Subject: Desktop palletizing arm for schools

Dear design office,

Our regional education authority is preparing a tender for 2,000 desktop palletizing arms a year. Pupils will program the arm to pick up blocks with a suction cup, carry them level and stack them. It stands on smooth laminate desks, indoors, and we may not drill or clamp those desks.

The arm must pick from the desk anywhere between 200 and 320 mm from its turning axis, over an arc of 150 degrees, and stack three 40 mm blocks. It must give a block a quarter turn, set it down within 10 mm of the same spot each time, and cope with stacks whose height the program does not know. The smallest faces are 25 mm across. It works through whole lessons with 50 g blocks and lifts 0.5 kg briefly for demonstrations. The program must be able to read where each powered axis stands.

Desks stand close together, so nothing that turns, loose cords aside, may reach more than 180 mm behind the axis, supply plug included. The arm may weigh 1.3 kg without its adapter. Pupils will lean on it: a hand pressing down on its body with 50 N must neither break it nor pull it off the desk.

Power comes from an external 5 V adapter of 40 W with a 5.5 x 2.5 mm barrel plug. Our lessons are written for 8-bit controller boards of the Uno pattern (68.6 x 53.3 mm, USB-B socket), so please keep that outline and header layout.

Price weighs most in the award; this is a cheap product. A school technician must be able to change any motor with hex keys and a screwdriver.

The maker is a sheet-metal and turning firm. It has no money for moulds, one simple press tool is the most it can pay for, and assembly is by hand.

Kind regards,
Purchasing, technical schools

## Design

## What the blocks and the supply ask

The demonstration load is 0.5 kg, or 4.9 N. The supply gives 40 W / 5 V = 8 A for everything. At this price the drives are hobby servos, and their stall torque limits the arm.

I take three standard servos (1.2 N m and 2 A at stall) and one micro servo (0.18 N m, 0.6 A). Pump, valve and logic add 0.4, 0.22 and 0.1 A. With everything stalled that is 7.3 A. A stronger class that stalls at 2.7 A would take 8.1 A for three servos alone. All four have a fourth wire from their potentiometer, so the program can read each axis.

## Keeping the weight off the shoulder

| Choice | Alternative | Why it loses |
|---|---|---|
| Elbow servo on the turret, with crank and rod | Servo at the elbow | At 320 mm the shoulder would carry 4.9 N x 0.256 m = 1.25 N m before any arm weight |
| Wrist held level by two rods and a triangle | Servo at the wrist | The cup hangs 43.5 mm forward: 4.9 x 0.0435 = 0.21 N m, too much for a micro servo; a standard one brings the stall current to 9.3 A |
| Pump under the boards | Pump and board in a row | 40 (deck) + 58.5 + 68.6 + 28 for the plug is about 195 mm, over 180 |

With the elbow driven from the turret, the shoulder feels the load only over the upper arm's 148 mm, and the elbow only over the forearm's 160 mm. The levelling rods are as long as the arms they follow, 148 and 160 mm, so blocks are carried level.

The controller keeps the two arms 30 to 150 degrees apart. At 150 degrees the cup reaches 361 mm at desk height. At 200 mm the arms stand 53 degrees apart. At 320 mm, with the forearm 10 degrees above level, the lip reaches 166 mm high, enough for three blocks. The reach beyond 320 mm costs torque, but it keeps normal work away from the stretched pose, where the drive rod has little lever.

## Torque, axis by axis

| Axis | Needs | Has |
|---|---|---|
| Base | 0.5 kg x 0.36² = 0.065 kg m²; reaching 1 rad/s in 0.2 s takes 0.32 N m for the load | 1.2 N m |
| Shoulder | 4.9 x 0.148 = 0.73, plus about 0.28 for the arm: 1.01 N m | 1.2 N m |
| Elbow | 4.9 x 0.160 = 0.78, plus about 0.15: 0.93 N m | 1.2 N m |
| Cup | the block's inertia and the drag of hose and lead; no weight to lift | 0.18 N m |

The reducers are the servos' own metal gears. The arm's share is an estimate from its pieces' weights.

## Rods that are pulled, not pushed

The weight of load and arm puts all three rods in tension in every pose that the controller allows above the desk. The drive rod is worst: at the stretched stop its lever is 57 x sin 161.8° = 17.8 mm, so a stalled servo pulls 1.2 / 0.0178 = 67 N. Driving the cup into the desk reverses this. A bar 10.5 x 2 mm and 148 long buckles at about 220 N, so flat 2 mm strip will do.

The pivots are eleven flanged ball bearings, 4 x 9 x 4. Nine of the inner rings are clamped on headed pins or self-clinching nuts. The far bearings of elbow and wrist are free to slide on shoulder screws, so the forks are not pinched.

Upper arm, forearm and wrist are channels. Twin plates on posts would need more pieces and screws, and would rely on assembly to line up the bearings. A channel is reamed in line after bending, and it shelters the hose and leads.

## A shoulder without a shaft

The two side servos face each other on one axis. The shoulder servo's horn drives one side of the upper arm. The other side runs on an 8 x 14 x 4 bearing, on a stub axle on the elbow servo's horn. This saves a shaft and its housings, but the arm hangs on the servos' outputs. The elbow servo therefore floats 0.7 mm on its frame and is screwed down only after the axle has centred it.

## Standing on a desk that can't be drilled

Four 60 mm suction feet stand on a 69 mm square. Two 25 x 37 x 7 bearings carry the tipping moment. With 0.5 kg at full reach the load alone makes 4.9 x 0.361 = 1.77 N m, or about 220 N on each bearing over their 8 mm spacing. A wave washer preloads them. The base servo stands on rubber grommets and only turns the turret.

A hand on the lid's rear edge is worse: 50 N x 0.146 m = 7.3 N m, or about 910 N on each bearing. On the diagonal, one foot is pulled with 7.3 / 0.098 less a quarter of the weight and hand force, about 60 N. At half a bar a 42 mm cup holds about 69 N, so little would be left. The 60 mm feet hold 0.05 x 2827 = 141 N, over twice the pull. They are of a flat kind, 8.5 mm high, and the lowest screw heads of the turning pump cage pass over them 11 mm above the desk.

## Grip, touch and release

The cup is 21 mm across and rated at 11 N, over twice the load. A diaphragm pump can hold its vacuum after it stops, so a 3/2 valve vents the cup when switched off. The cup slides 1.5 mm on four posts and makes a switch after 0.8 mm, so the program should find the top of any stack within reach. The posts stop the slide 0.5 mm before the switch bottoms.

## Pieces for a sheet-metal and turning shop

| Family | Material | Process, and what it asks |
|---|---|---|
| Cheeks, rods, triangle, crank, foot plate, lid | 5052-H32, 2 and 3 mm | laser; bearing seats reamed in a jig; the lid's window deburred smooth, as leads pass through it |
| Upper arm, wrist bracket | 5052-H32, 2 and 1.5 mm | laser and brake, with a gooseneck punch for the wrist's high ears; inner bend radius of one thickness |
| Forearm | 5052-H32, 2 mm | laser, then one press stroke: 14 mm inside is too narrow and deep for the brake |
| Deck, tray, tapped frames, bars and ring | 6061-T6, 3 and 5 mm | laser, tapped; they give thin sheet its threads |
| Tie post | 6061-T6 | sawn hexagon bar, faced and tapped |
| Pedestal, housing | 6061-T6 | turned; both bearing seats in one chucking |
| Hub cap | 11SMnPb30 | turned, zinc-plated |
| Pins, stub axle, guide posts, cup fitting | brass C360 | turned, nickel-plated |
| Pump cage | acrylic | laser; tabs in slots |
| Slide plate, pad | acetal, foam | laser |
| Boards | FR4 | etched and soldered |

Servos, horns, bearings, pump, valve, cup, feet and screws are bought.

## Hose, leads and plugs

The 5 mm hose and the tip's leads run inside both channels and under the elbow pin, with bends of 15 mm radius for the hose. Large servos have latched four-pole plugs. The cup servo has a different plug, so only its lead fits the port with the small fuse.

## Assembly and changing a motor

Base and turret come first, then the rear stack, near cheek with upper arm, forearm, triangle and level rod, far cheek with elbow servo, wrist and top rod. The far side comes off as one unit once its servo is unplugged and two deck screws, one cross-post screw and the tail pivot's screw are out. The shoulder servo's centre screw is then reached through the 8 mm bearing bore, so changing that servo means taking off the far side first.

## Check against the brief

| Target | Verdict |
|---|---|
| 200 to 320 mm at the desk, three blocks high | Met: up to 361 mm; lip 166 mm high at 320 |
| 150° arc, quarter turn | Met: 180° each |
| 0.5 kg briefly | To be tested: 1.01 of 1.2 N m. Some servos of this class stall at 0.85 N m and would lift about 0.39 kg with the upper arm level, so the order must call for 1.2 N m at 5 V |
| 50 g all lesson | To be tested: 0.35 N m, against 0.4 if a third of stall can be held; should the servo run too hot, a spring must take part of the arm's weight |
| Within 10 mm | To be tested, little margin: one degree is 6 mm at full reach; failing that, the base needs a servo with less play |
| Unknown stack height | To be tested: the tip switch makes after 0.8 mm, but only its 0.35 N spring and the cup's own weight push the slide back against the hose; if it sticks, return springs must be added |
| 25 mm faces | Missed when the base is one degree out: the 21 mm lip leaves 2 mm to each side, less than one degree's 6 mm at full reach. A second cup with a 12 mm lip must be supplied: it leaves 6.5 mm and holds about 11 x (12 / 21)² = 3.6 N, enough for 50 g but not for 0.5 kg; its fit on the nipple has to be worked out, and its aim tested on 25 mm faces, as 6.5 mm is hardly more than that one degree takes |
| Read each axis | Met: four potentiometer wires, on A0 to A3 |
| 180 mm behind | Met: 162 mm to the supply plug's end; a USB plug may stand out 39 mm from its socket |
| 1.3 kg | Met by estimate: the pieces add up to about 1.11 kg |
| 50 N hand | Met beside the lid's window: on one 8 mm strip, 50 x 42 x 42 / 84 / 12 = 88 MPa. Acrylic breaks at about that, so the lid is 3 mm 5052-H32, which yields at 160 MPa or more and adds about 16 g. Elsewhere to be tested: at the lid's rear edge the tray sees about 170 MPa, and a foot is pulled with 60 N of the 141 N that it holds |
| 5 V, 40 W | To be measured on sample servos: 37 W with all stalled at their rated currents, but over 40 W if the large ones stall above (8 - 1.32) / 3 = 2.2 A each; such servos must be refused |
| Uno pattern | Met: 68.6 x 53.3 mm, USB-B, headers of 10, 8, 8 and 6 ways in the Uno's places |
| Motor change with hand tools | Met: each spare is supplied with its full lead and plug fitted; the base servo needs both sides off first, and the pump comes out below once the lid and the cage's floor are unscrewed |
| Cheap | Not costed; no moulds, one press tool. Pieces, bought parts and hand assembly must be priced for 2,000 a year before the tender |

There are no brakes: without power the arm sags, and the valve lets the block fall. Nor does the model have a stop button, or guards where rods and arms close on fingers. This stays open: all three have to be worked out, and the buyer asked what the schools require. The valve's porting must be checked on a sample.

The model that follows still has a single cup. That holds up its release, as the small cup may need another nipple.

design.py (build123d, millimetres) builds the pieces and their assembly, and ends with product, the parts list, where each made piece names the folder of its shop programs. Part 1 of 3:

FILE: design.py
"""Desktop palletizing arm with a suction cup: four servos, three parallelograms, pump and controller on the turret."""
import math

from build123d import *


def polar(radius, angle, centre=(0, 0)):
    return centre[0] + radius * math.cos(math.radians(angle)), centre[1] + radius * math.sin(math.radians(angle))


def corners(x, y):
    """Two places for each x, at y to either side."""
    return [(u, v) for u in x for v in (-y, y)]


# ---- Sheet, holes and fits
SHEET = 2  # links and cheeks; the inner bend radius is one thickness
RELIEF = 0.5  # a free edge stands this far from a bend
LEAD_IN, SMALL_EDGE = 0.3, 0.2
M2_CLEAR, M3_CLOSE, M3_CLEAR, M4_CLEAR = 2.2, 3.2, 3.4, 4.5
PRESS = 0.01  # a bearing in its N7 seat, or on its k5 one
GRIP = 0.04  # a plug's contacts in their socket
END_FLOAT = 0.5  # a fork is this much wider than the pin in it, and its far bearing slides to suit

# ---- Bearings: bore, outside, width, flange, flange thickness, inner ring's outside, outer ring's inside
PIVOT_BEARING = (4, 9, 4, 10.3, 1, 5.6, 7.9)  # F684ZZ
HUB_BEARING = (8, 14, 4, 15.6, 0.8, 9.8, 12.2)  # MF148ZZ
BASE_BEARING = (25, 37, 7, 0, 0, 28.8, 33.2)  # 6805
PIVOT_W = PIVOT_BEARING[2]
PIVOT_SEAT = PIVOT_BEARING[1] - PRESS
HUB_SEAT = HUB_BEARING[1] - PRESS
PIVOT_REACH = PIVOT_W - PIVOT_BEARING[4]  # from a bearing's plain end to its flange

# ---- Pivots: a headed pin pressed through both flanges of a channel, or a self-clinching nut in a single sheet
PIN_SEAT, PIN_PRESS, PIN_HEAD_D, NEAR_TAP, FAR_TAP = 6, 0.04, 7, 7.5, 8
CLINCH_D, CLINCH_H, CLINCH_HOLE, CLINCH_SHANK, CLINCH_EDGE = 7.9, 2, 5.4, 0.9, 0.5  # M4
AXLE_SCREW_L, AXLE_SCREW_THREAD, AXLE_SCREW_NECK, AXLE_SCREW_HEAD = 6, 7, (2.2, 1.5), (7, 3)  # shoulder screw 4 x 6, M3
SHIM, SHIM_D, SHIM_BORE = 0.5, 6, 4.1  # between the two inner rings on the elbow's screw

# ---- Standard servo, 25-tooth spline, and its disc horn
SERVO_L, SERVO_W, SERVO_AXIS = 40.4, 20, 10.1
SERVO_UP, SERVO_DOWN = 10, 22  # the case above and below the ears' underside
EAR_L, EAR_T, EAR_PITCH, EAR_ACROSS, EAR_HOLE = 54.5, 2.5, 49.5, 10, 4.4
COLLAR_D, COLLAR_H, SPLINE_D, SPLINE_TEETH, SPLINE_H = 13, 1.6, 5.9, 25, 3.8
CASE_SCREWS, EAR_SLOT = (34, 15), 2
LEAD_HEIGHT = 4  # the lead's grommet above the case's bottom
JOURNAL_L, GEAR_RIM, GEAR_T, OUTPUT_PLAY = 4, 2, 2, 0.03  # the output's journal and last gear
SERVO_MID = SERVO_AXIS - SERVO_L / 2
SERVO_TIP = SERVO_UP + COLLAR_H + SPLINE_H
SERVO_HOLES = corners((SERVO_MID - EAR_PITCH / 2, SERVO_MID + EAR_PITCH / 2), EAR_ACROSS / 2)
WINDOW_PLAY, DECK_PLAY, FAR_PLAY = 0.5, 1, 1.6  # the base and elbow servos take their places from their shafts
HORN_D, HORN_T, HORN_HUB, HORN_H, HORN_FLOOR, HORN_PCD = 20, 2, 8.2, 4.9, 1.6, 14
HORN_HOLES = [polar(HORN_PCD / 2, a) for a in (45, 135, 225, 315)]
HORN_FACE = SERVO_TIP + HORN_FLOOR
HEAD_ROOM = 6.5  # the hole round a horn's centre screw
NUT_T, NUT_BAR_W = 5, 8  # the tapped bars, frame and ring on the thin plates
FAR_FRAME_SCREWS = corners((SERVO_MID - 18, SERVO_MID + 18), 14.5)

# ---- Micro servo, 21-tooth spline, and its two-arm horn
MICRO_L, MICRO_W, MICRO_AXIS, MICRO_UP, MICRO_DOWN = 22.8, 12.2, 6.1, 6.8, 15.9
MICRO_EAR_L, MICRO_PITCH, MICRO_COLLAR_D, MICRO_COLLAR_H = 32.3, 27.8, 11.6, 4
MICRO_SPLINE_D, MICRO_TEETH, MICRO_SPLINE_H = 4.8, 21, 3
MICRO_MID = MICRO_AXIS - MICRO_L / 2
MICRO_TIP = MICRO_UP + MICRO_COLLAR_H + MICRO_SPLINE_H
MICRO_HOLES = [MICRO_MID - MICRO_PITCH / 2, MICRO_MID + MICRO_PITCH / 2]
MICRO_HORN_D, MICRO_HORN_H, MICRO_HORN_T, MICRO_HORN_RECESS, MICRO_HORN_FLOOR, MICRO_HORN_HOLE = 7.6, 5.2, 2.8, 1.7, 0.8, 7.5
MICRO_FACE = MICRO_TIP + MICRO_HORN_FLOOR + MICRO_HORN_RECESS

# ---- Base
FOOT_D, FOOT_NECK, FOOT_H, STUD_L = 60, 18, 8.5, 6.5
FOOT_PLATE_D, FOOT_PLATE_T, FOOT_SQUARE, FOOT_LOBE = 90, 3, 69, 6
FOOT_TURN = -21  # the foot plate against the arm's plane
FEET = corners((-FOOT_SQUARE / 2, FOOT_SQUARE / 2), FOOT_SQUARE / 2)
PEDESTAL_D, PEDESTAL_H, PEDESTAL_CHAMFER = 46, 8.5, 2
PILOT_D, PILOT_H, PEDESTAL_BORE, PEDESTAL_PCD, SHOULDER_D, NECK_H = 20, 2, 8, 34, 28.5, 0.5
PEDESTAL_HOLES = [polar(PEDESTAL_PCD / 2, a) for a in (0, 90, 180, 270)]
PEDESTAL_Z = FOOT_H + FOOT_PLATE_T
BASE_W, RIB_D, RIB_H = BASE_BEARING[2], 34, 1  # two bearings, one on each side of the housing's rib
LOWER_Z = PEDESTAL_Z + PEDESTAL_H + NECK_H
UPPER_Z = LOWER_Z + BASE_W + RIB_H
SPIGOT_D, SLIDING_D = BASE_BEARING[0] + PRESS, BASE_BEARING[0] - PRESS  # k5 and h5 seats of the 6805s: the upper inner ring slides under its spring
BASE_SEAT = BASE_BEARING[1] - PRESS
WAVE_D, WAVE_BORE, WAVE_T, WAVE_H, WAVE_FITTED = 31.6, 26.4, 0.4, 1.6, 1.4  # wave washer, 3 high when free: 57 N of preload
CAP_T, CAP_H, CAP_PLAY, HORN_PLAY = 1.5, 4, 0.2, 0.1
CAP_PILOT_D = SLIDING_D - 0.03  # before plating: the upper inner ring slides over the hub cap's zinc too
CAP_Z = UPPER_Z + BASE_W - CAP_T
HOUSING_D, HOUSING_H, HOUSING_EDGE = 55, 16, 0.5
SKIRT_D, SKIRT_H, HOUSING_PCD, TAP_DEPTH = 41, 2, 46, 8
HOUSING_HOLES = [polar(HOUSING_PCD / 2, a) for a in (75, 180, 285)]
DOWEL_D, DOWEL_L, DOWEL_IN, DOWEL_DEPTH, DOWEL_SEAT, DOWEL_HOLE = 3, 8, 5, 6, 2.98, 3.1
DOWELS = [polar(HOUSING_PCD / 2, a) for a in (145, 215)]
HOUSING_Z = LOWER_Z + SKIRT_H
DECK_D, DECK_T, DECK_W, NOTCH_L = 80, 5, 60, 46
DECK_Z = HOUSING_Z + HOUSING_H
DECK_TOP = DECK_Z + DECK_T
BASE_SERVO_Z = CAP_Z + CAP_T + HORN_FACE
SERVO_POST, GROMMET_D, EYELET_D, EYELET_RIM_D, EYELET_RIM = 5, 7, 3, 6, 0.3  # the base servo stands on its rubber grommets
GROMMET_LIP = BASE_SERVO_Z - EAR_T - EYELET_RIM - SERVO_POST - DECK_TOP
EYELET_L = EYELET_RIM + 2 * GROMMET_LIP + EAR_T
DECK_SERVO_HOLES = [(-x, y) for x, y in SERVO_HOLES]

# ---- The linkage, in the arm's plane: x to the rear, z up
SHOULDER = (-21, 92)
UPPER_L, FORE_L, CRANK_L = 148, 160, 57
UPPER_ANGLE, FORE_ANGLE = 129, 189.5
FRONT_SIDE, FRONT_ANGLE, REAR_SIDE, REAR_ANGLE = 42, 144, 40, 33  # the triangle
ELBOW = polar(UPPER_L, UPPER_ANGLE, SHOULDER)
WRIST = polar(FORE_L, FORE_ANGLE, ELBOW)
FRONT_CORNER, WRIST_TOP = polar(FRONT_SIDE, FRONT_ANGLE, ELBOW), polar(FRONT_SIDE, FRONT_ANGLE, WRIST)
REAR_CORNER, ANCHOR = polar(REAR_SIDE, REAR_ANGLE, ELBOW), polar(REAR_SIDE, REAR_ANGLE, SHOULDER)

# ---- Cheeks
CHEEK_Y = DECK_W / 2
CHEEK_NOSE, CHEEK_EYE, CHEEK_FOOT, CHEEK_BACK, CHEEK_KNEE, CHEEK_HEEL = 21.5, 8, 28, 38.5, 80, 54
TAB_PLAY, CHEEK_SCREW_X, SERVO_TILT = 0.3, 15, 145
TIE, TIE_AF = (-22, 64), 7  # the cross post
CHEEK_SCREWS = [(x, DECK_Z + DECK_T / 2) for x in (-CHEEK_SCREW_X, CHEEK_SCREW_X)]
CHEEK_SERVO_HOLES, CHEEK_FRAME_HOLES = [[polar(y, SERVO_TILT + 90, polar(x, SERVO_TILT, SHOULDER)) for x, y in holes] for holes in (SERVO_HOLES, FAR_FRAME_SCREWS)]
TIE_L = DECK_W - 2 * SHEET

# ---- Channels: x along the web, h from the web's outer face
UPPER_W = 2 * (CHEEK_Y + EAR_T - HORN_FACE)
UPPER_WEB, UPPER_HUB_H, UPPER_EYE_H, UPPER_HUB_R, UPPER_EYE_R = (14, 107), 15.5, 11, 11, 7.5
UPPER_TAPER = math.degrees(math.asin((UPPER_HUB_H - UPPER_EYE_H) / UPPER_L))
UPPER_HUB = (0, UPPER_HUB_H)
UPPER_EYE = polar(UPPER_L, -UPPER_TAPER, UPPER_HUB)
FORE_W, FORE_WEB, FORE_ELBOW_H, FORE_NOSE_H, FORE_TAIL_H, FORE_EYE_R, FORE_NOSE_R = 18, (-163, 38), 14.5, 9.5, 10.5, 6, 7.5
FORE_TAPER = math.degrees(math.asin((FORE_ELBOW_H - FORE_NOSE_H) / FORE_L))
TAIL_RISE = math.degrees(math.asin((FORE_ELBOW_H - FORE_TAIL_H) / CRANK_L))
FORE_ELBOW = (0, FORE_ELBOW_H)
FORE_NOSE, FORE_TAIL = polar(FORE_L, 180 + FORE_TAPER, FORE_ELBOW), polar(CRANK_L, -TAIL_RISE, FORE_ELBOW)
FORE_WEB_ANGLE = FORE_ANGLE - 180 + FORE_TAPER
CRANK_ANGLE = FORE_WEB_ANGLE + TAIL_RISE
TAIL, CRANK_PIN = polar(CRANK_L, CRANK_ANGLE, ELBOW), polar(CRANK_L, CRANK_ANGLE, SHOULDER)
SPREAD = UPPER_ANGLE - CRANK_ANGLE  # from the crank to the upper arm
SPREAD_FOLDED, SPREAD_STRETCHED = 19.6, 161.8  # where the forearm, and where the drive rod, meets the upper arm
WRIST_T, WRIST_FLOOR, WRIST_H, WRIST_EYE_R, WRIST_TOP_R = 1.5, (-63, -1), 11, 7.5, 8
WRIST_BROW, WRIST_THROAT, WRIST_ROUND = 8.5, (-26.5, 21.5), 7.5
WRIST_W = FORE_W + 2 * (END_FLOAT + PIVOT_REACH)
WRIST_PIVOT = (0, WRIST_H)
WRIST_EYE = polar(FRONT_SIDE, FRONT_ANGLE, WRIST_PIVOT)
CUP_AHEAD = 43.5
FRAME_L, FRAME_W, FRAME_T, FRAME_GAP = 34, 18, 3, 1  # the tapped frame, in two halves, that the micro servo's screws draw onto the wrist's floor
LEAD_NOTCH_L, LEAD_NOTCH_W = 1.5, 5  # the micro servo's lead passes the floor here as the servo goes in
MICRO_WINDOW_X, MICRO_WINDOW_ROUND = -CUP_AHEAD - MICRO_MID, 0.6
MICRO_SCREWS = [(-CUP_AHEAD - x, 0) for x in MICRO_HOLES]

# ---- Triangle, rods and crank
TRIANGLE_EYE, TRIANGLE_TIP, TRIANGLE_RIM, TRIANGLE_ROUND = 8, 7, 5.5, 2
TRIANGLE_WINDOW = [(-17.5, 20.5), (0, 5), (19.5, 19.3)]
ROD_W, ROD_EYE_D = 10.5, 16.5
LUG_AT, LUG_L, LUG_H = 106.5, 18, 1.7
CRANK_HUB_R, CRANK_EYE_R, CRANK_T = 11, 7, 3
AXLE_D, AXLE_BORE, AXLE_FLOOR, AXLE_LEAD_IN, AXLE_NOSE = HUB_BEARING[0] - 0.02, 6, 2, 0.6, 1  # a sliding fit in the MF148

# ---- Layers across the arm: the outer face of each plate, from the middle
TRIANGLE_Y = UPPER_W / 2 + PIVOT_W + SHIM
ROD_Y = TRIANGLE_Y + CLINCH_H + PIVOT_REACH  # top rod and level rod
CRANK_Y = UPPER_W / 2 + NUT_T  # the far servo stands on a frame outside its cheek
DRIVE_ROD_Y = CRANK_Y - CRANK_T - CLINCH_H - PIVOT_BEARING[4]
HUB_Y = UPPER_W / 2 + HUB_BEARING[4] - HUB_BEARING[2]  # the hub bearing's inner end
AXLE_L = CRANK_Y - HUB_Y + AXLE_NOSE
ELBOW_GAP = (UPPER_W - FORE_W) / 2 - PIVOT_REACH
WRIST_PIN, ELBOW_PIN = (END_FLOAT, FORE_W), (ELBOW_GAP, FORE_W + ELBOW_GAP - END_FLOAT)  # head and shank
TAIL_PIN, TOP_PIN = (DRIVE_ROD_Y - PIVOT_REACH - FORE_W / 2, FORE_W), (ROD_Y - PIVOT_REACH - WRIST_W / 2, WRIST_W)

# ---- Suction head
BOARD_T, PITCH, PIN, PIN_HOLE = 1.6, 2.54, 0.64, 1
HEAD_SIDE, HEAD_POST_AT, HEAD_ROUND = 25, 9, 2.5
HEAD_POSTS = corners((-HEAD_POST_AT, HEAD_POST_AT), HEAD_POST_AT)
GUIDE_D, GUIDE_L, GUIDE_PILOT_D, GUIDE_HOLE = 4.5, 6.5, 3.5, 3.9
SWITCH_W, SWITCH_BODY_H, SWITCH_H, BUTTON_D, SWITCH_STROKE = 6, 2.8, 4.5, 2.5, 1.6  # detector switch, which makes after 0.4
TIP_GAP, TIP_TRAVEL = 0.4, 1.5  # under the button at rest, and under the posts' shoulders, which stop the slide 0.5 before the switch bottoms
WAFER_D, WAFER_H = 5.5, 0.8  # the heads that the slide plate hangs on
PH_X, PH_PITCH, PH_HOLE = 8.5, 2, 0.75  # JST PH, side entry
FITTING_AF, FITTING_H, FITTING_STUD_D, FITTING_BORE, FITTING_EDGE = 12, 8, 6, 3, 0.5
FITTING_STUD_L = GUIDE_L + TIP_TRAVEL + SHEET - SWITCH_H - TIP_GAP
NIPPLE_D, NIPPLE_L, BEAD_D, BEAD_L, PORT_D, PORT_DEPTH, PORT_THREAD = 8, 7.5, 10, 3, 5, 8, 5
BARB_AF, BARB_HEX, BARB_COLLAR, BARB_L, BARB_THREAD, HOSE_ON = 7, 3, 3, 10, 3.5, 5
CUP_D, CUP_NECK_D, CUP_WAIST_D, CUP_NECK_H, CUP_H = 21, 16.5, 14, 8.5, 18
CUP_BORE = 7  # before it is stretched over the nipple
CUP_X = WRIST[0] - CUP_AHEAD
WRIST_Z = WRIST[1] - WRIST_H
HEAD_Z = WRIST_Z - MICRO_FACE - BOARD_T  # the switch board's underside
SLIDE_Z = HEAD_Z - GUIDE_L - TIP_TRAVEL - SHEET
LIP_Z = SLIDE_Z - FITTING_H - CUP_H

# ---- Rear stack
TRAY_T, LID_T = 3, 3
TRAY_SPACER, STACK_POST, CAGE_DROP = 9, 30, 5
TRAY_Z = DECK_TOP + TRAY_SPACER
TRAY_TOP = TRAY_Z + TRAY_T
TRAY_X, TRAY_W, STACK_ROUND = (54, 146), 54, 4
FORK_X, FORK_GAP, FORK_END = 17, 25, 60
FORK_HOLES = corners((22, 32), 17.5)
LID_POSTS, CAGE_POSTS = corners((58, 142), 21.5), corners((64, 134), 22)
LID_WINDOW, LID_WINDOW_W = (66, 102), 38
CAGE_X, CAGE_W = (60, 138), 52
LID_Z, ROOF_Z = TRAY_TOP + STACK_POST, TRAY_Z - CAGE_DROP - SHEET
FLOOR_Z = ROOF_Z - STACK_POST - SHEET
PUMP_Y, VALVE_Y, PUMP_Z = -9, 15.5, ROOF_Z - STACK_POST / 2
PUMP_X, MOTOR_D, MOTOR_L, PUMP_D, PUMP_L, PUMP_CAP_D, PUMP_CAP_FLATS, PUMP_CAP_L = 100, 24.4, 31, 27, 25, 21, 16, 2.5
MOTOR_CAP_L, PUMP_RIB_D, PUMP_RIB_ANGLE, PUMP_SEAM = 2.2, 3, 53, 19
NOZZLE_D, NOZZLE_L, NOZZLE_OFF, TAG_OFF = 4, 5, 6, 8
VALVE_W, VALVE_H, VALVE_NECK, VALVE_TUBE_L, VALVE_LEADS = 15, 13, 8, 11, 5
VALVE_PORT_AT, VALVE_PORT_TIP = PUMP_L - 3, VALVE_H / 2 - 1 + NOZZLE_L  # the side nozzle, which faces away from the pump
CRADLE_W, CRADLE_TAB, CRADLE_TAB_Y, CUT_PLAY = 50, 8, 14, 0.4
CRADLE_T, PAD_T, PAD_SQUEEZED = (3, SHEET), 3, 2  # foam presses pump and valve against the rear cradle
CRADLE_X = (PUMP_X - PAD_SQUEEZED - CRADLE_T[0], PUMP_X + PUMP_L)

# ---- Boards: the Arduino Uno R3 outline and header places, from the middle of the rear edge
UNO_X, UNO_L, UNO_W, BOARD_SPACER = 133, 68.6, 53.3, 3
UNO_Z = TRAY_TOP + BOARD_SPACER
UNO_HOLES = [(-14, -24), (-14, 24), (-65.5, -9), (-65.5, 9)]
STRIPS = {"digital low": (8, -54.61, -24.13), "digital high": (10, -30.23, -24.13), "power": (8, -36.83, 24.13), "analogue": (6, -57.15, 24.13)}
SOCKET_H, HEADER_OUT, HEADER_TAIL = 8.5, 6, 2.8
USB_AT, USB_L, USB_W, USB_H, USB_BACK = (-8.5, -11.4), 16.5, 12, 10.8, 1.5  # USB-B
USB_PINS, USB_LEGS, USB_PIN_HOLE, USB_LEG_HOLE = corners((0, 2), 1.25), corners((4.71,), 6.02), 0.92, 2.33
SHIELD_Z = UNO_Z + BOARD_T + SOCKET_H + PITCH
SHIELD_TOP = SHIELD_Z + BOARD_T
SHIELD_NOTCH = (-11, -4)  # round the USB socket
SERVO_PORTS = {"shoulder": (-43.5, -7), "elbow": (-43.5, 7), "base": (-35, -7)}
SL_L, SL_W, SL_H, SL_FLOOR, SL_LATCH, SL_HOLE, PLUG_H = 12.62, 5.1, 11.8, 2.5, (7.62, 1.5), 1.09, 14  # Molex SL, shrouded and latched
TIP_PORT, PH_PLUG_END, PH_AXIS = (-36, 18), 11.25, 2.9
XH_PORTS, XH_PITCH, XH_H, XH_PLUG_H = {"pump": (-17.5, -17), "valve": (-17.5, 17)}, 2.5, 7, 8.6  # JST XH
CUP_PORT, CUP_PORT_HOLE = (-35, 7), 0.95  # JST XH with four poles: only the cup servo's lead fits this port, which has the small fuse
JACK_AT, JACK_FRONT, JACK_L, JACK_W, JACK_H, JACK_AXIS = (-11.5, 3), 12, 13, 9, 9, 4.9  # 5.5 x 2.5 barrel, PJ-063BH
JACK_PINS, JACK_TABS, JACK_TAB_L, JACK_PEG, JACK_PEG_D, JACK_SLOT = ((0, 3), (6, 2.3)), corners([7], 4.5), 2.5, 9, 1.6, 1  # each pin's place and slot
SUPPLY_PLUG_L = 28

# ---- Hose, wires and their clips
HOSE_D, WIRE_D, TWIN_D, CORD_D = 5, 1.1, 1.6, 3.5
HOSE_BEND = 15.2
CLIP_L, CLIP_W, CLIP_H, CLIP_WALL = 8, 11.5, 11, 1
FORE_CLIPS, UPPER_CLIPS, TURRET_CLIP, BOW_H = (-120, -65), (30, 75), 20, 19

BOTTOM = (Align.CENTER, Align.CENTER, Align.MIN)
TOP = (Align.CENTER, Align.CENTER, Align.MAX)


# ================================================================ Sketches

def outline(*rounds):
    """Straight edges tangent to each round (x, y, radius) in turn, anticlockwise; radius 0 is a corner, a negative one a hollow."""
    ways = []
    for (x0, y0, r0), (x1, y1, r1) in zip(rounds, rounds[1:] + rounds[:1]):
        ways.append(math.degrees(math.atan2(y1 - y0, x1 - x0) - math.asin((r1 - r0) / math.hypot(x1 - x0, y1 - y0))))
    with BuildSketch() as sketch:
        with BuildLine():
            for k, (x, y, r) in enumerate(rounds):
                x1, y1, r1 = rounds[(k + 1) % len(rounds)]
                if r:
                    sweep = (ways[k] - ways[k - 1]) % 360 - 360 * (r < 0)
                    ThreePointArc(*[polar(r, ways[k - 1] - 90 + sweep * part, (x, y)) for part in (0, 0.5, 1)])
                Line(polar(r, ways[k] - 90, (x, y)), polar(r1, ways[k] - 90, (x1, y1)))
        make_face()
    return sketch.sketch


def half_section(*points):
    """Radius and height of a turned piece, ready to revolve about z."""
    with BuildSketch(Plane.XZ) as sketch:
        with BuildLine():
            Polyline(*points, close=True)
        make_face()
    return sketch.sketch


def spline_section(diameter, teeth):
    with BuildSketch() as sketch:
        Polygon(*[polar(diameter / 2 - 0.25 * (k % 2), 180 * k / teeth) for k in range(2 * teeth)], align=None)
    return sketch.sketch


def web_section(width, t, x):
    """A channel's web with its two bends, across x."""
    with BuildSketch(Plane.YZ.offset(x)) as sketch:
        with Locations((0, 3 * t)):
            RectangleRounded(width, 6 * t, 2 * t)
            RectangleRounded(width - 2 * t, 4 * t, t, mode=Mode.SUBTRACT)
        with Locations((0, 2 * t)):
            Rectangle(width, 4 * t, align=(Align.CENTER, Align.MIN), mode=Mode.SUBTRACT)
    return sketch.sketch


def flange_face(width, side):
    """The outer face of a channel's flange at +y or -y; the plane's x is the channel's."""
    return Plane((0, side * width / 2, 0), x_dir=(1, 0, 0), z_dir=(0, side, 0))


def on_flange(place, side):
    return place[0], -side * place[1]


def upper_arm_flange():
    (x0, x1), bend, free = UPPER_WEB, 2 * SHEET, 2 * SHEET + RELIEF
    return outline((x0, bend, 0), (x1, bend, 0), (x1, free, 0), (UPPER_EYE[0], free + UPPER_EYE_R, UPPER_EYE_R), (*UPPER_HUB, UPPER_HUB_R), (x0, free, 0))


def forearm_flange():
    (x0, x1), bend, free = FORE_WEB, 2 * SHEET, 2 * SHEET + RELIEF
    tip = (FORE_NOSE[0] - FORE_NOSE_R + 3, free + 3, 3)
    return outline((x0, bend, 0), (x1, bend, 0), (x1, free, 0), (*FORE_TAIL, FORE_EYE_R), (*FORE_ELBOW, FORE_EYE_R), (*FORE_NOSE, FORE_NOSE_R), tip, (x0, free, 0))


def wrist_flange():
    (x0, x1), bend, free = WRIST_FLOOR, 2 * WRIST_T, 2 * WRIST_T + RELIEF
    top = (WRIST_EYE[0] - 0.5, WRIST_EYE[1], WRIST_TOP_R)
    neck = (WRIST_THROAT[0] - WRIST_ROUND + 1.5, WRIST_THROAT[1] + 4.5, -1)
    return outline((x0, bend, 0), (x1, bend, 0), (x1, free, 0), (*WRIST_PIVOT, WRIST_EYE_R), (*WRIST_THROAT, -WRIST_ROUND), neck, top,
                   (x0 + WRIST_ROUND, WRIST_BROW, WRIST_ROUND))


def micro_window():
    with BuildSketch() as sketch:
        RectangleRounded(MICRO_L + WINDOW_PLAY, MICRO_W + WINDOW_PLAY, MICRO_WINDOW_ROUND)
    return sketch.sketch


def wrist_window():
    """The notch for the servo's lead runs out in a slot for the rear screw."""
    window = micro_window()
    with BuildSketch() as sketch:
        with Locations((MICRO_WINDOW_X, 0)):
            add(window)
        with Locations((MICRO_WINDOW_X + (MICRO_L + WINDOW_PLAY) / 2, 0)):
            RectangleRounded(2 * LEAD_NOTCH_L, LEAD_NOTCH_W, MICRO_WINDOW_ROUND)
        with Locations(MICRO_SCREWS[0]):
            Circle(M2_CLEAR / 2)
            Rectangle(M2_CLEAR, M2_CLEAR, align=(Align.MAX, Align.CENTER))
    return sketch.sketch


def nut_frame_blank():
    """One half. It slides along the floor, under the lead, on to an end of the servo's case, which keeps it from turning."""
    window = micro_window()
    with BuildSketch() as sketch:
        RectangleRounded(FRAME_L, FRAME_W, 3)
        add(window, mode=Mode.SUBTRACT)
        with Locations((FRAME_GAP / 2, 0)):
            Rectangle(FRAME_L, 2 * FRAME_W, align=(Align.MAX, Align.CENTER), mode=Mode.SUBTRACT)
    return sketch.sketch


def foot_plate_blank():
    with BuildSketch() as sketch:
        Circle(FOOT_PLATE_D / 2)
        with Locations(*FEET):
            Circle(FOOT_LOBE)
        fillet([v for v in sketch.vertices() if abs(math.hypot(v.X, v.Y) - FOOT_PLATE_D / 2) < 0.01 and abs(v.Y) > 1], FOOT_LOBE)
        Circle(PILOT_D / 2 + 0.15, mode=Mode.SUBTRACT)
        with Locations(*PEDESTAL_HOLES):
            Circle(M3_CLEAR / 2, mode=Mode.SUBTRACT)
    return sketch.sketch


def deck_blank():
    with BuildSketch() as sketch:
        Circle(DECK_D / 2)
        Rectangle(DECK_D + 2, DECK_W, mode=Mode.INTERSECT)
        with Locations((0, CHEEK_Y), (0, -CHEEK_Y)):
            Rectangle(NOTCH_L, 2 * SHEET, mode=Mode.SUBTRACT)
        with Locations((-SERVO_MID, 0)):
            RectangleRounded(SERVO_L + DECK_PLAY, SERVO_W + DECK_PLAY, 1, mode=Mode.SUBTRACT)
    return sketch.sketch


def cheek_blank(near):
    """In the arm's plane, from the base axis and the table; the near cheek has an ear for the level rod."""
    tab, r, play = NOTCH_L / 2 - TAB_PLAY / 2, 3, WINDOW_PLAY if near else FAR_PLAY
    ear = [(*ANCHOR, CHEEK_EYE)] if near else []
    edge = outline((-tab, DECK_Z, 0), (tab, DECK_Z, 0), (tab, DECK_TOP, 0), (CHEEK_FOOT, DECK_TOP, 0), (CHEEK_BACK - r, CHEEK_HEEL + 1, r),
                   (CHEEK_BACK - r, CHEEK_KNEE, r),
                   *ear, (*SHOULDER, CHEEK_NOSE), (-CHEEK_FOOT, DECK_TOP, 0), (-tab, DECK_TOP, 0))
    with BuildSketch() as sketch:
        add(edge)
        with Locations(polar(SERVO_MID, SERVO_TILT, SHOULDER)):
            RectangleRounded(SERVO_L + play, SERVO_W + play, 1, rotation=SERVO_TILT, mode=Mode.SUBTRACT)
        with Locations(TIE):
            Circle(M4_CLEAR / 2, mode=Mode.SUBTRACT)
        with Locations(*CHEEK_SERVO_HOLES, *([] if near else CHEEK_FRAME_HOLES)):
            Circle((M4_CLEAR if near else M3_CLEAR) / 2, mode=Mode.SUBTRACT)
    return sketch.sketch


def servo_frame_blank():
    holes = sorted(SERVO_HOLES + FAR_FRAME_SCREWS, key=lambda hole: math.atan2(hole[1], hole[0] - SERVO_MID))
    edge = outline(*[(x, y, NUT_BAR_W / 2) for x, y in holes])
    with BuildSketch() as sketch:
        add(edge)
        with Locations((SERVO_MID, 0)):
            RectangleRounded(SERVO_L + FAR_PLAY, SERVO_W + FAR_PLAY, 1, mode=Mode.SUBTRACT)
    return sketch.sketch


def nut_bar_blank():
    with BuildSketch() as sketch:
        SlotCenterToCenter(EAR_ACROSS, NUT_BAR_W, rotation=90)
    return sketch.sketch


def horn_ring_blank():
    with BuildSketch() as sketch:
        Circle(HORN_D / 2)
        Circle(HEAD_ROOM / 2, mode=Mode.SUBTRACT)
    return sketch.sketch


def triangle_blank():
    front, rear = polar(FRONT_SIDE, FRONT_ANGLE), polar(REAR_SIDE, REAR_ANGLE)
    rim = outline((0, 0, TRIANGLE_RIM), (*rear, TRIANGLE_RIM), (*front, TRIANGLE_RIM))
    bar = outline((*front, TRIANGLE_TIP), (*rear, TRIANGLE_TIP))
    window = outline(*[(*place, TRIANGLE_ROUND) for place in TRIANGLE_WINDOW])
    with BuildSketch() as sketch:
        add([rim, bar])
        add(window, mode=Mode.SUBTRACT)
        Circle(TRIANGLE_EYE)
    return sketch.sketch


def rod_blank(length, lug=False):
    with BuildSketch() as sketch:
        Rectangle(length, ROD_W, align=(Align.MIN, Align.CENTER))
        with Locations((0, 0), (length, 0)):
            Circle(ROD_EYE_D / 2)
        if lug:
            with Locations((LUG_AT, ROD_W / 2)):
                Trapezoid(LUG_L, LUG_H, 30, align=(Align.CENTER, Align.MIN))
        fillet([v for v in sketch.vertices() if 0 < v.X < length and abs(v.Y) > 1], 2)
    return sketch.sketch


def crank_blank():
    return outline((0, 0, CRANK_HUB_R), (CRANK_L, 0, CRANK_EYE_R))


def head_outline():
    with BuildSketch() as sketch:
        RectangleRounded(HEAD_SIDE, HEAD_SIDE, HEAD_ROUND)
    return sketch.sketch


def slide_plate_blank():
    edge = head_outline()
    with BuildSketch() as sketch:
        add(edge)
        Circle(FITTING_STUD_D / 2 + 0.1, mode=Mode.SUBTRACT)
        with Locations(*HEAD_POSTS):
            Circle(GUIDE_HOLE / 2, mode=Mode.SUBTRACT)
    return sketch.sketch


def tray_blank():
    x1, y, gap, r = TRAY_X[1], TRAY_W / 2, FORK_GAP / 2, STACK_ROUND
    half = [(FORK_END - r, gap - r, -r), (FORK_X + r, gap + r, r), (FORK_X + r, y - r, r), (x1 - r, y - r, r)]
    edge = outline(*[(u, -v, radius) for u, v, radius in half], *half[::-1])
    with BuildSketch() as sketch:
        add(edge)
        with Locations(*FORK_HOLES, *LID_POSTS, *CAGE_POSTS):
            Circle(M3_CLEAR / 2, mode=Mode.SUBTRACT)
    return sketch.sketch


def lid_blank():
    with BuildSketch() as sketch:
        with Locations((sum(TRAY_X) / 2, 0)):
            RectangleRounded(TRAY_X[1] - TRAY_X[0], TRAY_W, STACK_ROUND)
        with Locations((sum(LID_WINDOW) / 2, 0)):
            RectangleRounded(LID_WINDOW[1] - LID_WINDOW[0], LID_WINDOW_W, 3, mode=Mode.SUBTRACT)
        with Locations(*LID_POSTS):
            Circle(M3_CLEAR / 2, mode=Mode.SUBTRACT)
    return sketch.sketch


def cage_plate_blank():
    with BuildSketch() as sketch:
        with Locations((sum(CAGE_X) / 2, 0)):
            RectangleRounded(CAGE_X[1] - CAGE_X[0], CAGE_W, STACK_ROUND)
        with Locations(*CAGE_POSTS):
            Circle(M3_CLEAR / 2, mode=Mode.SUBTRACT)
        for x, t, inward in zip(CRADLE_X, CRADLE_T, (1, -1)):  # the cradles bear on the slots' outer edges
            with Locations(*corners([x + (t + inward * CUT_PLAY) / 2], CRADLE_TAB_Y)):
                Rectangle(t + CUT_PLAY, CRADLE_TAB + CUT_PLAY, mode=Mode.SUBTRACT)
    return sketch.sketch


def cradle_blank(front):
    """Across the cage; its tabs stand in roof and floor."""
    with BuildSketch() as sketch:
        Rectangle(CRADLE_W, STACK_POST)
        with Locations((-CRADLE_TAB_Y, 0), (CRADLE_TAB_Y, 0)):
            Rectangle(CRADLE_TAB, STACK_POST + 2 * SHEET)
        with Locations((PUMP_Y, 0)):
            Circle(((MOTOR_D if front else PUMP_CAP_D) + CUT_PLAY) / 2, mode=Mode.SUBTRACT)
        if front:
            with Locations((VALVE_Y, VALVE_LEADS / 2)):
                SlotCenterToCenter(VALVE_LEADS, NOZZLE_D + CUT_PLAY, rotation=90, mode=Mode.SUBTRACT)  # for the valve's tube and its leads
        else:
            with Locations(*[(PUMP_Y, s * (PUMP_CAP_FLATS + CUT_PLAY + 4) / 2) for s in (-1, 1)]):
                Rectangle(PUMP_CAP_D, 4)  # flats that keep the pump from turning
            with Locations((VALVE_Y, 0)):
                Rectangle(VALVE_NECK + CUT_PLAY, VALVE_NECK + CUT_PLAY, mode=Mode.SUBTRACT)
    return sketch.sketch


def cradle_pad_blank():
    cradle = cradle_blank(True)
    with BuildSketch() as sketch:
        add(cradle)
        Rectangle(CRADLE_W, STACK_POST - CUT_PLAY, mode=Mode.INTERSECT)
    return sketch.sketch


def row(count, x, y, along_x=True, pitch=PITCH):
    steps = [(k - (count - 1) / 2) * pitch for k in range(count)]
    return [(x + s, y) if along_x else (x, y + s) for s in steps]


def board_outline(notched):
    x, y, r = -UNO_L, UNO_W / 2, 2
    rear = [(SHIELD_NOTCH[0] - r, r - y, r), (SHIELD_NOTCH[0] + 1, SHIELD_NOTCH[1] - 1, -1), (-r, SHIELD_NOTCH[1] + r, r)] if notched else [(-r, r - y, r)]
    return outline((x + r, r - y, r), *rear, (-r, y - r, r), (x + r, y - r, r))


# ================================================================ Base and turret

def make_foot_plate():
    with BuildPart() as plate:
        extrude(foot_plate_blank(), FOOT_PLATE_T)
        with Locations(*FEET):
            Hole(4 / 2)  # M4 for the feet
    return plate.part


def make_pedestal():
    """Its foot lies on z = 0; the base horn's centre screw is driven through its bore."""
    c, neck, top = LEAD_IN, PEDESTAL_H + NECK_H, CAP_Z - PEDESTAL_Z
    with BuildPart() as pedestal:
        revolve(half_section((PEDESTAL_BORE / 2, -PILOT_H), (PILOT_D / 2 - c, -PILOT_H), (PILOT_D / 2, c - PILOT_H), (PILOT_D / 2, 0), (PEDESTAL_D / 2 - c, 0),
                             (PEDESTAL_D / 2, c),
                             (PEDESTAL_D / 2, PEDESTAL_H - PEDESTAL_CHAMFER), (PEDESTAL_D / 2 - PEDESTAL_CHAMFER, PEDESTAL_H), (SHOULDER_D / 2, PEDESTAL_H),
                             (SHOULDER_D / 2, neck), (SPIGOT_D / 2, neck), (SPIGOT_D / 2, neck + BASE_W), (SLIDING_D / 2, neck + BASE_W + RIB_H),
                             (SLIDING_D / 2, top - c), (SLIDING_D / 2 - c, top), (PEDESTAL_BORE / 2, top)), Axis.Z)
        with Locations(*PEDESTAL_HOLES):
            Hole(3 / 2)  # M3 for the foot plate
        with Locations(*[(x, y, top) for x, y in HORN_HOLES]):
            Hole(3 / 2, TAP_DEPTH)  # M3 for the horn
    return pedestal.part


def make_housing():
    """It is shrunk on to both outer rings, up to its rib."""
    r, seat, c, rib = HOUSING_D / 2, BASE_SEAT / 2, HOUSING_EDGE, BASE_W - SKIRT_H
    with BuildPart() as housing:
        revolve(half_section((seat + c, -SKIRT_H), (SKIRT_D / 2, -SKIRT_H), (SKIRT_D / 2, 0), (r - c, 0), (r, c), (r, HOUSING_H - c), (r - c, HOUSING_H),
                             (seat + c, HOUSING_H), (seat, HOUSING_H - c), (seat, rib + RIB_H), (RIB_D / 2, rib + RIB_H), (RIB_D / 2, rib), (seat, rib),
                             (seat, c - SKIRT_H)), Axis.Z)
        with Locations(*[(x, y, HOUSING_H) for x, y in HOUSING_HOLES]):
            Hole(3 / 2, TAP_DEPTH)  # M3 for the deck
        with Locations(*[(x, y, HOUSING_H) for x, y in DOWELS]):
            CounterSinkHole(DOWEL_SEAT / 2, DOWEL_SEAT / 2 + LEAD_IN, DOWEL_DEPTH, 90)
    return housing.part


def make_hub_cap():
    """It stands on the pedestal, centred in the upper bearing; its flange sets the wave washer's height, and its pocket centres the horn."""
    c, pilot, step, pocket = LEAD_IN, CAP_PILOT_D / 2, (WAVE_BORE - CAP_PLAY) / 2, (HORN_D + HORN_PLAY) / 2
    with BuildPart() as cap:
        revolve(half_section((HEAD_ROOM / 2, 0), (pilot - c, 0), (pilot, c), (pilot, CAP_T + CAP_PLAY), (step, CAP_T + CAP_PLAY), (step, CAP_T + WAVE_FITTED),
                             (WAVE_D / 2, CAP_T + WAVE_FITTED), (WAVE_D / 2, CAP_H), (pocket + c, CAP_H), (pocket, CAP_H - c), (pocket, CAP_T),
                             (HEAD_ROOM / 2, CAP_T)), Axis.Z)
        with Locations(*HORN_HOLES):
            Hole(M3_CLEAR / 2)
    return cap.part


def make_deck():
    with BuildPart() as deck:
        extrude(deck_blank(), DECK_T)
        with Locations(*HOUSING_HOLES):
            Hole(M3_CLEAR / 2)
        with Locations(Rot(180, 0, 0)):
            with Locations(*DOWELS):
                CounterSinkHole(DOWEL_HOLE / 2, DOWEL_HOLE / 2 + LEAD_IN, counter_sink_angle=90)
        with Locations(*DECK_SERVO_HOLES):
            Hole(2 / 2)  # M2
        with Locations(*FORK_HOLES):
            Hole(3 / 2)  # M3
        for side in (-1, 1):
            with Locations(flange_face(TIE_L, side)):
                with Locations(*[on_flange((x, DECK_T / 2), side) for x in (-CHEEK_SCREW_X, CHEEK_SCREW_X)]):
                    Hole(3 / 2, TAP_DEPTH)  # M3 in the edge, for the cheeks
    return deck.part


def cheek(near):
    with BuildPart() as piece:
        extrude(cheek_blank(near), SHEET)
        with Locations(*CHEEK_SCREWS):
            Hole(M3_CLOSE / 2)
        if near:
            with Locations(ANCHOR):
                Hole(CLINCH_HOLE / 2)
    return piece.part


def make_near_cheek():
    return cheek(True)


def make_far_cheek():
    return cheek(False)


def make_nut_bar():
    with BuildPart() as bar:
        extrude(nut_bar_blank(), NUT_T)
        with Locations(*corners([0], EAR_ACROSS / 2)):
            Hole(4 / 2)  # M4
    return bar.part


def make_servo_frame():
    with BuildPart() as frame:
        extrude(servo_frame_blank(), NUT_T)
        with Locations(*SERVO_HOLES, *FAR_FRAME_SCREWS):
            Hole(3 / 2)  # M3
    return frame.part


def make_tie_post():
    with BuildPart() as post:
        with BuildSketch():
            RegularPolygon(TIE_AF / 2, 6, major_radius=False)
        extrude(amount=TIE_L)
        with Locations((0, 0, 0), (0, 0, TIE_L)):
            Hole(4 / 2, TAP_DEPTH)  # M4
    return post.part


# ================================================================ Arm

def make_upper_arm():
    with BuildPart() as arm:
        extrude(web_section(UPPER_W, SHEET, UPPER_WEB[0]), UPPER_WEB[1] - UPPER_WEB[0], dir=(1, 0, 0))
        for side in (-1, 1):
            extrude(Plane.XZ.offset(-side * UPPER_W / 2) * upper_arm_flange(), SHEET, dir=(0, -side, 0))
            with Locations(flange_face(UPPER_W, side)):
                with Locations(on_flange(UPPER_EYE, side)):
                    CounterSinkHole(PIVOT_SEAT / 2, PIVOT_SEAT / 2 + LEAD_IN, SHEET + 1, 90)
        with Locations(flange_face(UPPER_W, 1)):  # the horn's side
            with Locations(on_flange(UPPER_HUB, 1)):
                Hole(HEAD_ROOM / 2, SHEET + 1)
                with Locations(*HORN_HOLES):
                    Hole(M3_CLOSE / 2, SHEET + 1)
        with Locations(flange_face(UPPER_W, -1)):  # the crank's side
            with Locations(on_flange(UPPER_HUB, -1)):
                CounterSinkHole(HUB_SEAT / 2, HUB_SEAT / 2 + LEAD_IN, SHEET + 1, 90)
    return arm.part


def make_horn_ring():
    with BuildPart() as ring:
        extrude(horn_ring_blank(), NUT_T)
        with Locations(*HORN_HOLES):
            Hole(3 / 2)  # M3
    return ring.part


def make_forearm():
    with BuildPart() as arm:
        extrude(web_section(FORE_W, SHEET, FORE_WEB[0]), FORE_WEB[1] - FORE_WEB[0], dir=(1, 0, 0))
        for side in (-1, 1):
            extrude(Plane.XZ.offset(-side * FORE_W / 2) * forearm_flange(), SHEET, dir=(0, -side, 0))
        for side, places in ((1, (FORE_NOSE, FORE_ELBOW)), (-1, (FORE_TAIL,))):  # the side that each pin goes in from
            with Locations(flange_face(FORE_W, side)):
                with Locations(*[on_flange(place, side) for place in places]):
                    CounterSinkHole(PIN_SEAT / 2, PIN_SEAT / 2 + LEAD_IN, counter_sink_angle=90)
    return arm.part


def make_wrist_bracket():
    with BuildPart() as bracket:
        extrude(web_section(WRIST_W, WRIST_T, WRIST_FLOOR[0]), WRIST_FLOOR[1] - WRIST_FLOOR[0], dir=(1, 0, 0))
        extrude(wrist_window(), WRIST_T, mode=Mode.SUBTRACT)
        with Locations(MICRO_SCREWS[1]):
            Hole(M2_CLEAR / 2)
        for side in (-1, 1):
            extrude(Plane.XZ.offset(-side * WRIST_W / 2) * wrist_flange(), WRIST_T, dir=(0, -side, 0))
            with Locations(flange_face(WRIST_W, side)):
                with Locations(on_flange(WRIST_PIVOT, side)):
                    CounterSinkHole(PIVOT_SEAT / 2, PIVOT_SEAT / 2 + LEAD_IN, WRIST_T + 1, 90)
        with Locations(flange_face(WRIST_W, -1)):
            with Locations(on_flange(WRIST_EYE, -1)):
                CounterSinkHole(PIN_SEAT / 2, PIN_SEAT / 2 + LEAD_IN, counter_sink_angle=90)
    return bracket.part


def make_nut_frame():
    with BuildPart() as frame:
        extrude(nut_frame_blank(), FRAME_T)
        with Locations((MICRO_PITCH / 2, 0)):
            Hole(2 / 2)  # M2
    return frame.part


def make_triangle():
    with BuildPart() as triangle:
        extrude(triangle_blank(), SHEET)
        with Locations((0, 0, SHEET)):
            CounterSinkHole(PIVOT_SEAT / 2, PIVOT_SEAT / 2 + LEAD_IN, counter_sink_angle=90)
        with Locations(polar(FRONT_SIDE, FRONT_ANGLE), polar(REAR_SIDE, REAR_ANGLE)):
            Hole(CLINCH_HOLE / 2)
    return triangle.part


def rod(length, lug=False, crossed=False):
    """crossed: the first bearing goes in from the other face."""
    with BuildPart() as piece:
        extrude(rod_blank(length, lug), SHEET)
        with Locations(Rot(180, 0, 0) if crossed else Pos(0, 0, SHEET), Pos(length, 0, SHEET)):
            CounterSinkHole(PIVOT_SEAT / 2, PIVOT_SEAT / 2 + LEAD_IN, counter_sink_angle=90)
    return piece.part


def make_top_rod():
    return rod(FORE_L)


def make_level_rod():
    return rod(UPPER_L, lug=True, crossed=True)


def make_drive_rod():
    return rod(UPPER_L, crossed=True)


def make_crank():
    with BuildPart() as crank:
        extrude(crank_blank(), CRANK_T)
        Hole(HUB_BEARING[0] / 2)
        with Locations(*HORN_HOLES):
            Hole(3 / 2)  # M3
        with Locations((CRANK_L, 0)):
            Hole(CLINCH_HOLE / 2)
    return crank.part


def make_stub_axle():
    """It stands on the elbow horn, centred in the crank, and carries the upper arm's far side."""
    with BuildPart() as axle:
        Cylinder(AXLE_D / 2, AXLE_L, align=BOTTOM)
        chamfer(axle.edges().sort_by(Axis.Z)[0], LEAD_IN)
        chamfer(axle.edges().sort_by(Axis.Z)[-1], AXLE_LEAD_IN)
        with Locations((0, 0, AXLE_L)):
            CounterBoreHole(M3_CLOSE / 2, AXLE_BORE / 2, AXLE_L - AXLE_FLOOR)
    return axle.part


def pivot_pin(head, shank, forked=False, hollow=False):
    """Its head stands on z = 0, and an inner ring is clamped on to it; forked: a shoulder screw in its tip carries the fork's other bearing."""
    r, rim, c = (PIN_SEAT + PIN_PRESS) / 2, PIN_HEAD_D / 2, SMALL_EDGE
    with BuildPart() as pin:
        revolve(half_section((0, -shank), (r - LEAD_IN, -shank), (r, LEAD_IN - shank), (r, 0), (rim, 0), (rim, head - c), (rim - c, head), (0, head)), Axis.Z)
        with Locations((0, 0, head)):
            Hole(4 / 2, NEAR_TAP)  # M4
        if forked:
            Hole(2.5 / 2)
            with Locations(Location((0, 0, -shank), (180, 0, 0))):
                Hole(3 / 2, FAR_TAP)  # M3
        if hollow:
            Hole(3.3 / 2)
    return pin.part


def make_wrist_pin():
    return pivot_pin(*WRIST_PIN, forked=True)


def make_elbow_pin():
    return pivot_pin(*ELBOW_PIN, forked=True)


def make_tail_pin():
    return pivot_pin(*TAIL_PIN, hollow=True)


def make_top_pin():
    return pivot_pin(*TOP_PIN)


# ================================================================ Suction head

def make_switch_board():
    """Its parts stand on z = 1.6, which faces the cup."""
    with BuildPart() as board:
        extrude(head_outline(), BOARD_T)
        with Locations(*HEAD_POSTS, *corners([0], MICRO_HORN_HOLE)):
            Hole(M2_CLEAR / 2)
        with Locations(*row(2, PH_X, 0, False, PH_PITCH)):
            Hole(PH_HOLE / 2)
    return board.part


def make_guide_post():
    c, top = SMALL_EDGE, GUIDE_L + SHEET + TIP_TRAVEL
    with BuildPart() as post:
        revolve(half_section((1, 0), (GUIDE_D / 2 - c, 0), (GUIDE_D / 2, c), (GUIDE_D / 2, GUIDE_L), (GUIDE_PILOT_D / 2, GUIDE_L), (GUIDE_PILOT_D / 2, top - c),
                             (GUIDE_PILOT_D / 2 - c, top), (1, top)), Axis.Z)  # M2 from both ends
    return post.part


def make_slide_plate():
    with BuildPart() as plate:
        extrude(slide_plate_blank(), SHEET)
    return plate.part

def make_cup_fitting():
    """The hexagon hangs under z = 0; the stud's tip works the switch."""
    c, low = FITTING_EDGE, -FITTING_H - NIPPLE_L
    with BuildPart() as fitting:
        with BuildSketch():
            RegularPolygon(FITTING_AF / 2, 6, major_radius=False)
        extrude(amount=-FITTING_H)
        revolve(half_section((0, 0), (FITTING_STUD_D / 2, 0), (FITTING_STUD_D / 2, FITTING_STUD_L - c), (FITTING_STUD_D / 2 - c, FITTING_STUD_L),
                             (0, FITTING_STUD_L)), Axis.Z)  # M6
        revolve(half_section((0, low), (NIPPLE_D / 2, low), (BEAD_D / 2, low + BEAD_L - 1), (BEAD_D / 2, low + BEAD_L), (NIPPLE_D / 2, low + BEAD_L),
                             (NIPPLE_D / 2, -FITTING_H), (0, -FITTING_H)), Axis.Z)
        with Locations((0, 0, low)):
            Cylinder(FITTING_BORE / 2, NIPPLE_L + FITTING_H / 2, align=BOTTOM, mode=Mode.SUBTRACT)
        with Locations(Plane.XZ.offset(FITTING_AF / 2)):
            with Locations((0, -FITTING_H / 2)):
                Hole((PORT_D - 0.8) / 2, PORT_DEPTH)
                Hole(PORT_D / 2, PORT_THREAD)  # M5 for the barb
    return fitting.part


# ================================================================ Rear stack

def make_tray():
    with BuildPart() as tray:
        extrude(tray_blank(), TRAY_T)
        with Locations(*[(UNO_X + x, y) for x, y in UNO_HOLES]):
            Hole(2 / 2)  # M2
    return tray.part


def plate(blank, thickness=SHEET):
    with BuildPart() as piece:
        extrude(blank, thickness)
    return piece.part


def make_lid():
    return plate(lid_blank(), LID_T)


def make_cage_plate():
    return plate(cage_plate_blank())


def make_front_cradle():
    return plate(cradle_blank(True), CRADLE_T[0])


def make_rear_cradle():
    return plate(cradle_blank(False), CRADLE_T[1])


def make_cradle_pad():
    return plate(cradle_pad_blank(), PAD_T)


def make_controller_board():
    with BuildPart() as board:
        extrude(board_outline(False), BOARD_T)
        with Locations(*UNO_HOLES):
            Hole(M2_CLEAR / 2)
        with Locations(*[place for strip in STRIPS.values() for place in row(*strip)]):
            Hole(PIN_HOLE / 2)
        with Locations(USB_AT):
            with Locations(*USB_PINS):
                Hole(USB_PIN_HOLE / 2)
            with Locations(*USB_LEGS):
                Hole(USB_LEG_HOLE / 2)
    return board.part


def make_shield_board():
    pins = [place for strip in STRIPS.values() for place in row(*strip)] + [place for port in XH_PORTS.values() for place in row(2, *port, True, XH_PITCH)]
    with BuildPart() as board:
        extrude(board_outline(True), BOARD_T)
        with Locations(*pins):
            Hole(PIN_HOLE / 2)
        with Locations(*[place for port in SERVO_PORTS.values() for place in row(4, *port, False)]):
            Hole(SL_HOLE / 2)
        with Locations(*row(4, *CUP_PORT, False, XH_PITCH)):
            Hole(CUP_PORT_HOLE / 2)
        with Locations(*row(2, *TIP_PORT, False, PH_PITCH)):
            Hole(PH_HOLE / 2)
        with BuildSketch():
            with Locations(JACK_AT):
                for x, length in JACK_PINS:
                    with Locations((x, 0)):
                        SlotOverall(length, JACK_SLOT, rotation=90)
                with Locations(*JACK_TABS):
                    SlotOverall(JACK_TAB_L, JACK_SLOT)
                with Locations((JACK_PEG, 0)):
                    Circle(JACK_PEG_D / 2)
        extrude(amount=BOARD_T, mode=Mode.SUBTRACT)
    return board.part


# ================================================================ Bought parts

def inner_ring(size):
    bore, _, width, _, _, outside, _ = size
    with BuildPart() as ring:
        Cylinder(outside / 2, width, align=BOTTOM)
        Hole(bore / 2)
    return ring.part


def outer_ring(size):
    """With its two shields; the flange is at the top."""
    _, outside, width, flange, thick, inner, land = size
    r, c, shield = outside / 2, 0.15, inner / 2 + 0.1
    rim = [(r, width - thick), (flange / 2, width - thick), (flange / 2, width)] if flange else [(r, width - c), (r - c, width)]
    with BuildPart() as ring:
        revolve(half_section((land / 2, 0), (r - c, 0), (r, c), *rim, (land / 2, width), (land / 2, width - 0.3), (shield, width - 0.3), (shield, 0.3),
                             (land / 2, 0.3)), Axis.Z)
    return ring.part


def servo_case(length, width, mid, up, down, ears, holes, hole_d, collar_d, collar_h, spline_d):
    """The ears' underside lies on z = 0, the output points to +z."""
    with BuildPart() as case:
        with BuildSketch(Plane.XY.offset(-down)):
            with Locations((mid, 0)):
                RectangleRounded(length, width, 1)
        extrude(amount=up + down)
        with BuildSketch(Plane.XY.offset(-0.15 * down), Plane.XY.offset(-0.7 * down)):  # seams between lid, middle and floor
            with Locations((mid, 0)):
                Rectangle(length + 1, width + 1)
                RectangleRounded(length - 0.5, width - 0.5, 0.8, mode=Mode.SUBTRACT)
        extrude(amount=0.25, mode=Mode.SUBTRACT)
        with BuildSketch():
            with Locations((mid, 0)):
                RectangleRounded(ears, width, 1)
            with Locations(*holes):
                Circle(hole_d / 2, mode=Mode.SUBTRACT)
        extrude(amount=EAR_T)
        with Locations((0, 0, up)):
            Cylinder(collar_d / 2, collar_h, align=BOTTOM)
        with Locations((-0.6 * collar_d, 0, up)):
            Cylinder(0.3 * collar_d, collar_h, align=BOTTOM)  # over the last gear's pin
        with Locations((0, 0, up + collar_h)):
            Hole(spline_d / 2 + OUTPUT_PLAY, JOURNAL_L)
            with Locations((0, 0, OUTPUT_PLAY - JOURNAL_L)):
                Cylinder(spline_d / 2 + GEAR_RIM + 0.3, GEAR_T + 2 * OUTPUT_PLAY, align=TOP, mode=Mode.SUBTRACT)
    return case.part


def make_servo_case():
    plain = servo_case(SERVO_L, SERVO_W, SERVO_MID, SERVO_UP, SERVO_DOWN, EAR_L, SERVO_HOLES, EAR_HOLE, COLLAR_D, COLLAR_H, SPLINE_D)
    with BuildPart() as case:
        add(plain)
        with Locations((SERVO_MID, 0, -SERVO_DOWN)):
            with GridLocations(*CASE_SCREWS, 2, 2):
                Cylinder(2.1, 1.5, align=BOTTOM, mode=Mode.SUBTRACT)  # for the four case screws
        with Locations((SERVO_AXIS, 0, LEAD_HEIGHT - SERVO_DOWN)):
            Box(1.2, 5.5, 5.5)  # the lead's grommet
        with Locations(*corners((SERVO_MID - EAR_L / 2, SERVO_MID + EAR_L / 2), EAR_ACROSS / 2)):
            Box(EAR_L - EAR_PITCH, EAR_SLOT, EAR_T, align=BOTTOM, mode=Mode.SUBTRACT)  # the ears' holes are open to the ends
    return case.part


def make_grommet():
    """It lies in the ear, from z = 0 up."""
    r, waist, bore, top = GROMMET_D / 2, EAR_HOLE / 2, EYELET_D / 2, EAR_T + GROMMET_LIP
    with BuildPart() as grommet:
        revolve(half_section((bore, -GROMMET_LIP), (r, -GROMMET_LIP), (r, 0), (waist, 0), (waist, EAR_T), (r, EAR_T), (r, top), (bore, top)), Axis.Z)
    return grommet.part


def make_eyelet():
    with BuildPart() as eyelet:
        Cylinder(EYELET_RIM_D / 2, EYELET_RIM, align=BOTTOM)
        Cylinder(EYELET_D / 2, EYELET_L, align=BOTTOM)
        Hole(M2_CLEAR / 2)
    return eyelet.part


def make_servo_case_screws():
    with BuildPart() as heads:
        with Locations((SERVO_MID, 0, -SERVO_DOWN)):
            with GridLocations(*CASE_SCREWS, 2, 2):
                Cylinder(1.9, 1.5, align=BOTTOM)
                Box(2.2, 0.5, 0.8, align=BOTTOM, mode=Mode.SUBTRACT)
                Box(0.5, 2.2, 0.8, align=BOTTOM, mode=Mode.SUBTRACT)
    return heads.part


def servo_output(tip, spline_d, teeth, spline_h, screw):
    with BuildPart() as output:
        with Locations((0, 0, tip - spline_h - JOURNAL_L)):
            Cylinder(spline_d / 2, JOURNAL_L + 0.3, align=BOTTOM)
            Cylinder(spline_d / 2 + GEAR_RIM, GEAR_T, align=TOP)
        extrude(Plane.XY.offset(tip) * spline_section(spline_d, teeth), -spline_h)
        with Locations((0, 0, tip)):
            Hole(screw / 2, 5.5)
    return output.part


def make_servo_horn():
    """Its face lies on z = 0."""
    with BuildPart() as horn:
        Cylinder(HORN_D / 2, HORN_T, align=BOTTOM)
        Cylinder(HORN_HUB / 2, HORN_H, align=BOTTOM)
        extrude(Plane.XY.offset(HORN_FLOOR) * spline_section(SPLINE_D, SPLINE_TEETH), HORN_H, mode=Mode.SUBTRACT)
        with Locations((0, 0), *HORN_HOLES):
            Hole(M3_CLOSE / 2)
    return horn.part


def make_micro_case():
    return servo_case(MICRO_L, MICRO_W, MICRO_MID, MICRO_UP, MICRO_DOWN, MICRO_EAR_L, [(x, 0) for x in MICRO_HOLES], M2_CLEAR, MICRO_COLLAR_D, MICRO_COLLAR_H,
                      MICRO_SPLINE_D)


def make_micro_horn():
    with BuildPart() as horn:
        Cylinder(MICRO_HORN_D / 2, MICRO_HORN_H, align=BOTTOM)
        extrude(outline((0, -MICRO_HORN_HOLE, 2.5), (0, 0, 3.2), (0, MICRO_HORN_HOLE, 2.5), (0, 0, 3.2)), MICRO_HORN_T)
        extrude(Plane.XY.offset(MICRO_FACE - MICRO_TIP) * spline_section(MICRO_SPLINE_D, MICRO_TEETH), MICRO_HORN_H, mode=Mode.SUBTRACT)
        with Locations(Rot(180, 0, 0)):
            CounterBoreHole(M2_CLEAR / 2, 4.4 / 2, MICRO_HORN_RECESS)
        with Locations((0, -MICRO_HORN_HOLE), (0, MICRO_HORN_HOLE)):
            Hole(2 / 2)  # M2
    return horn.part
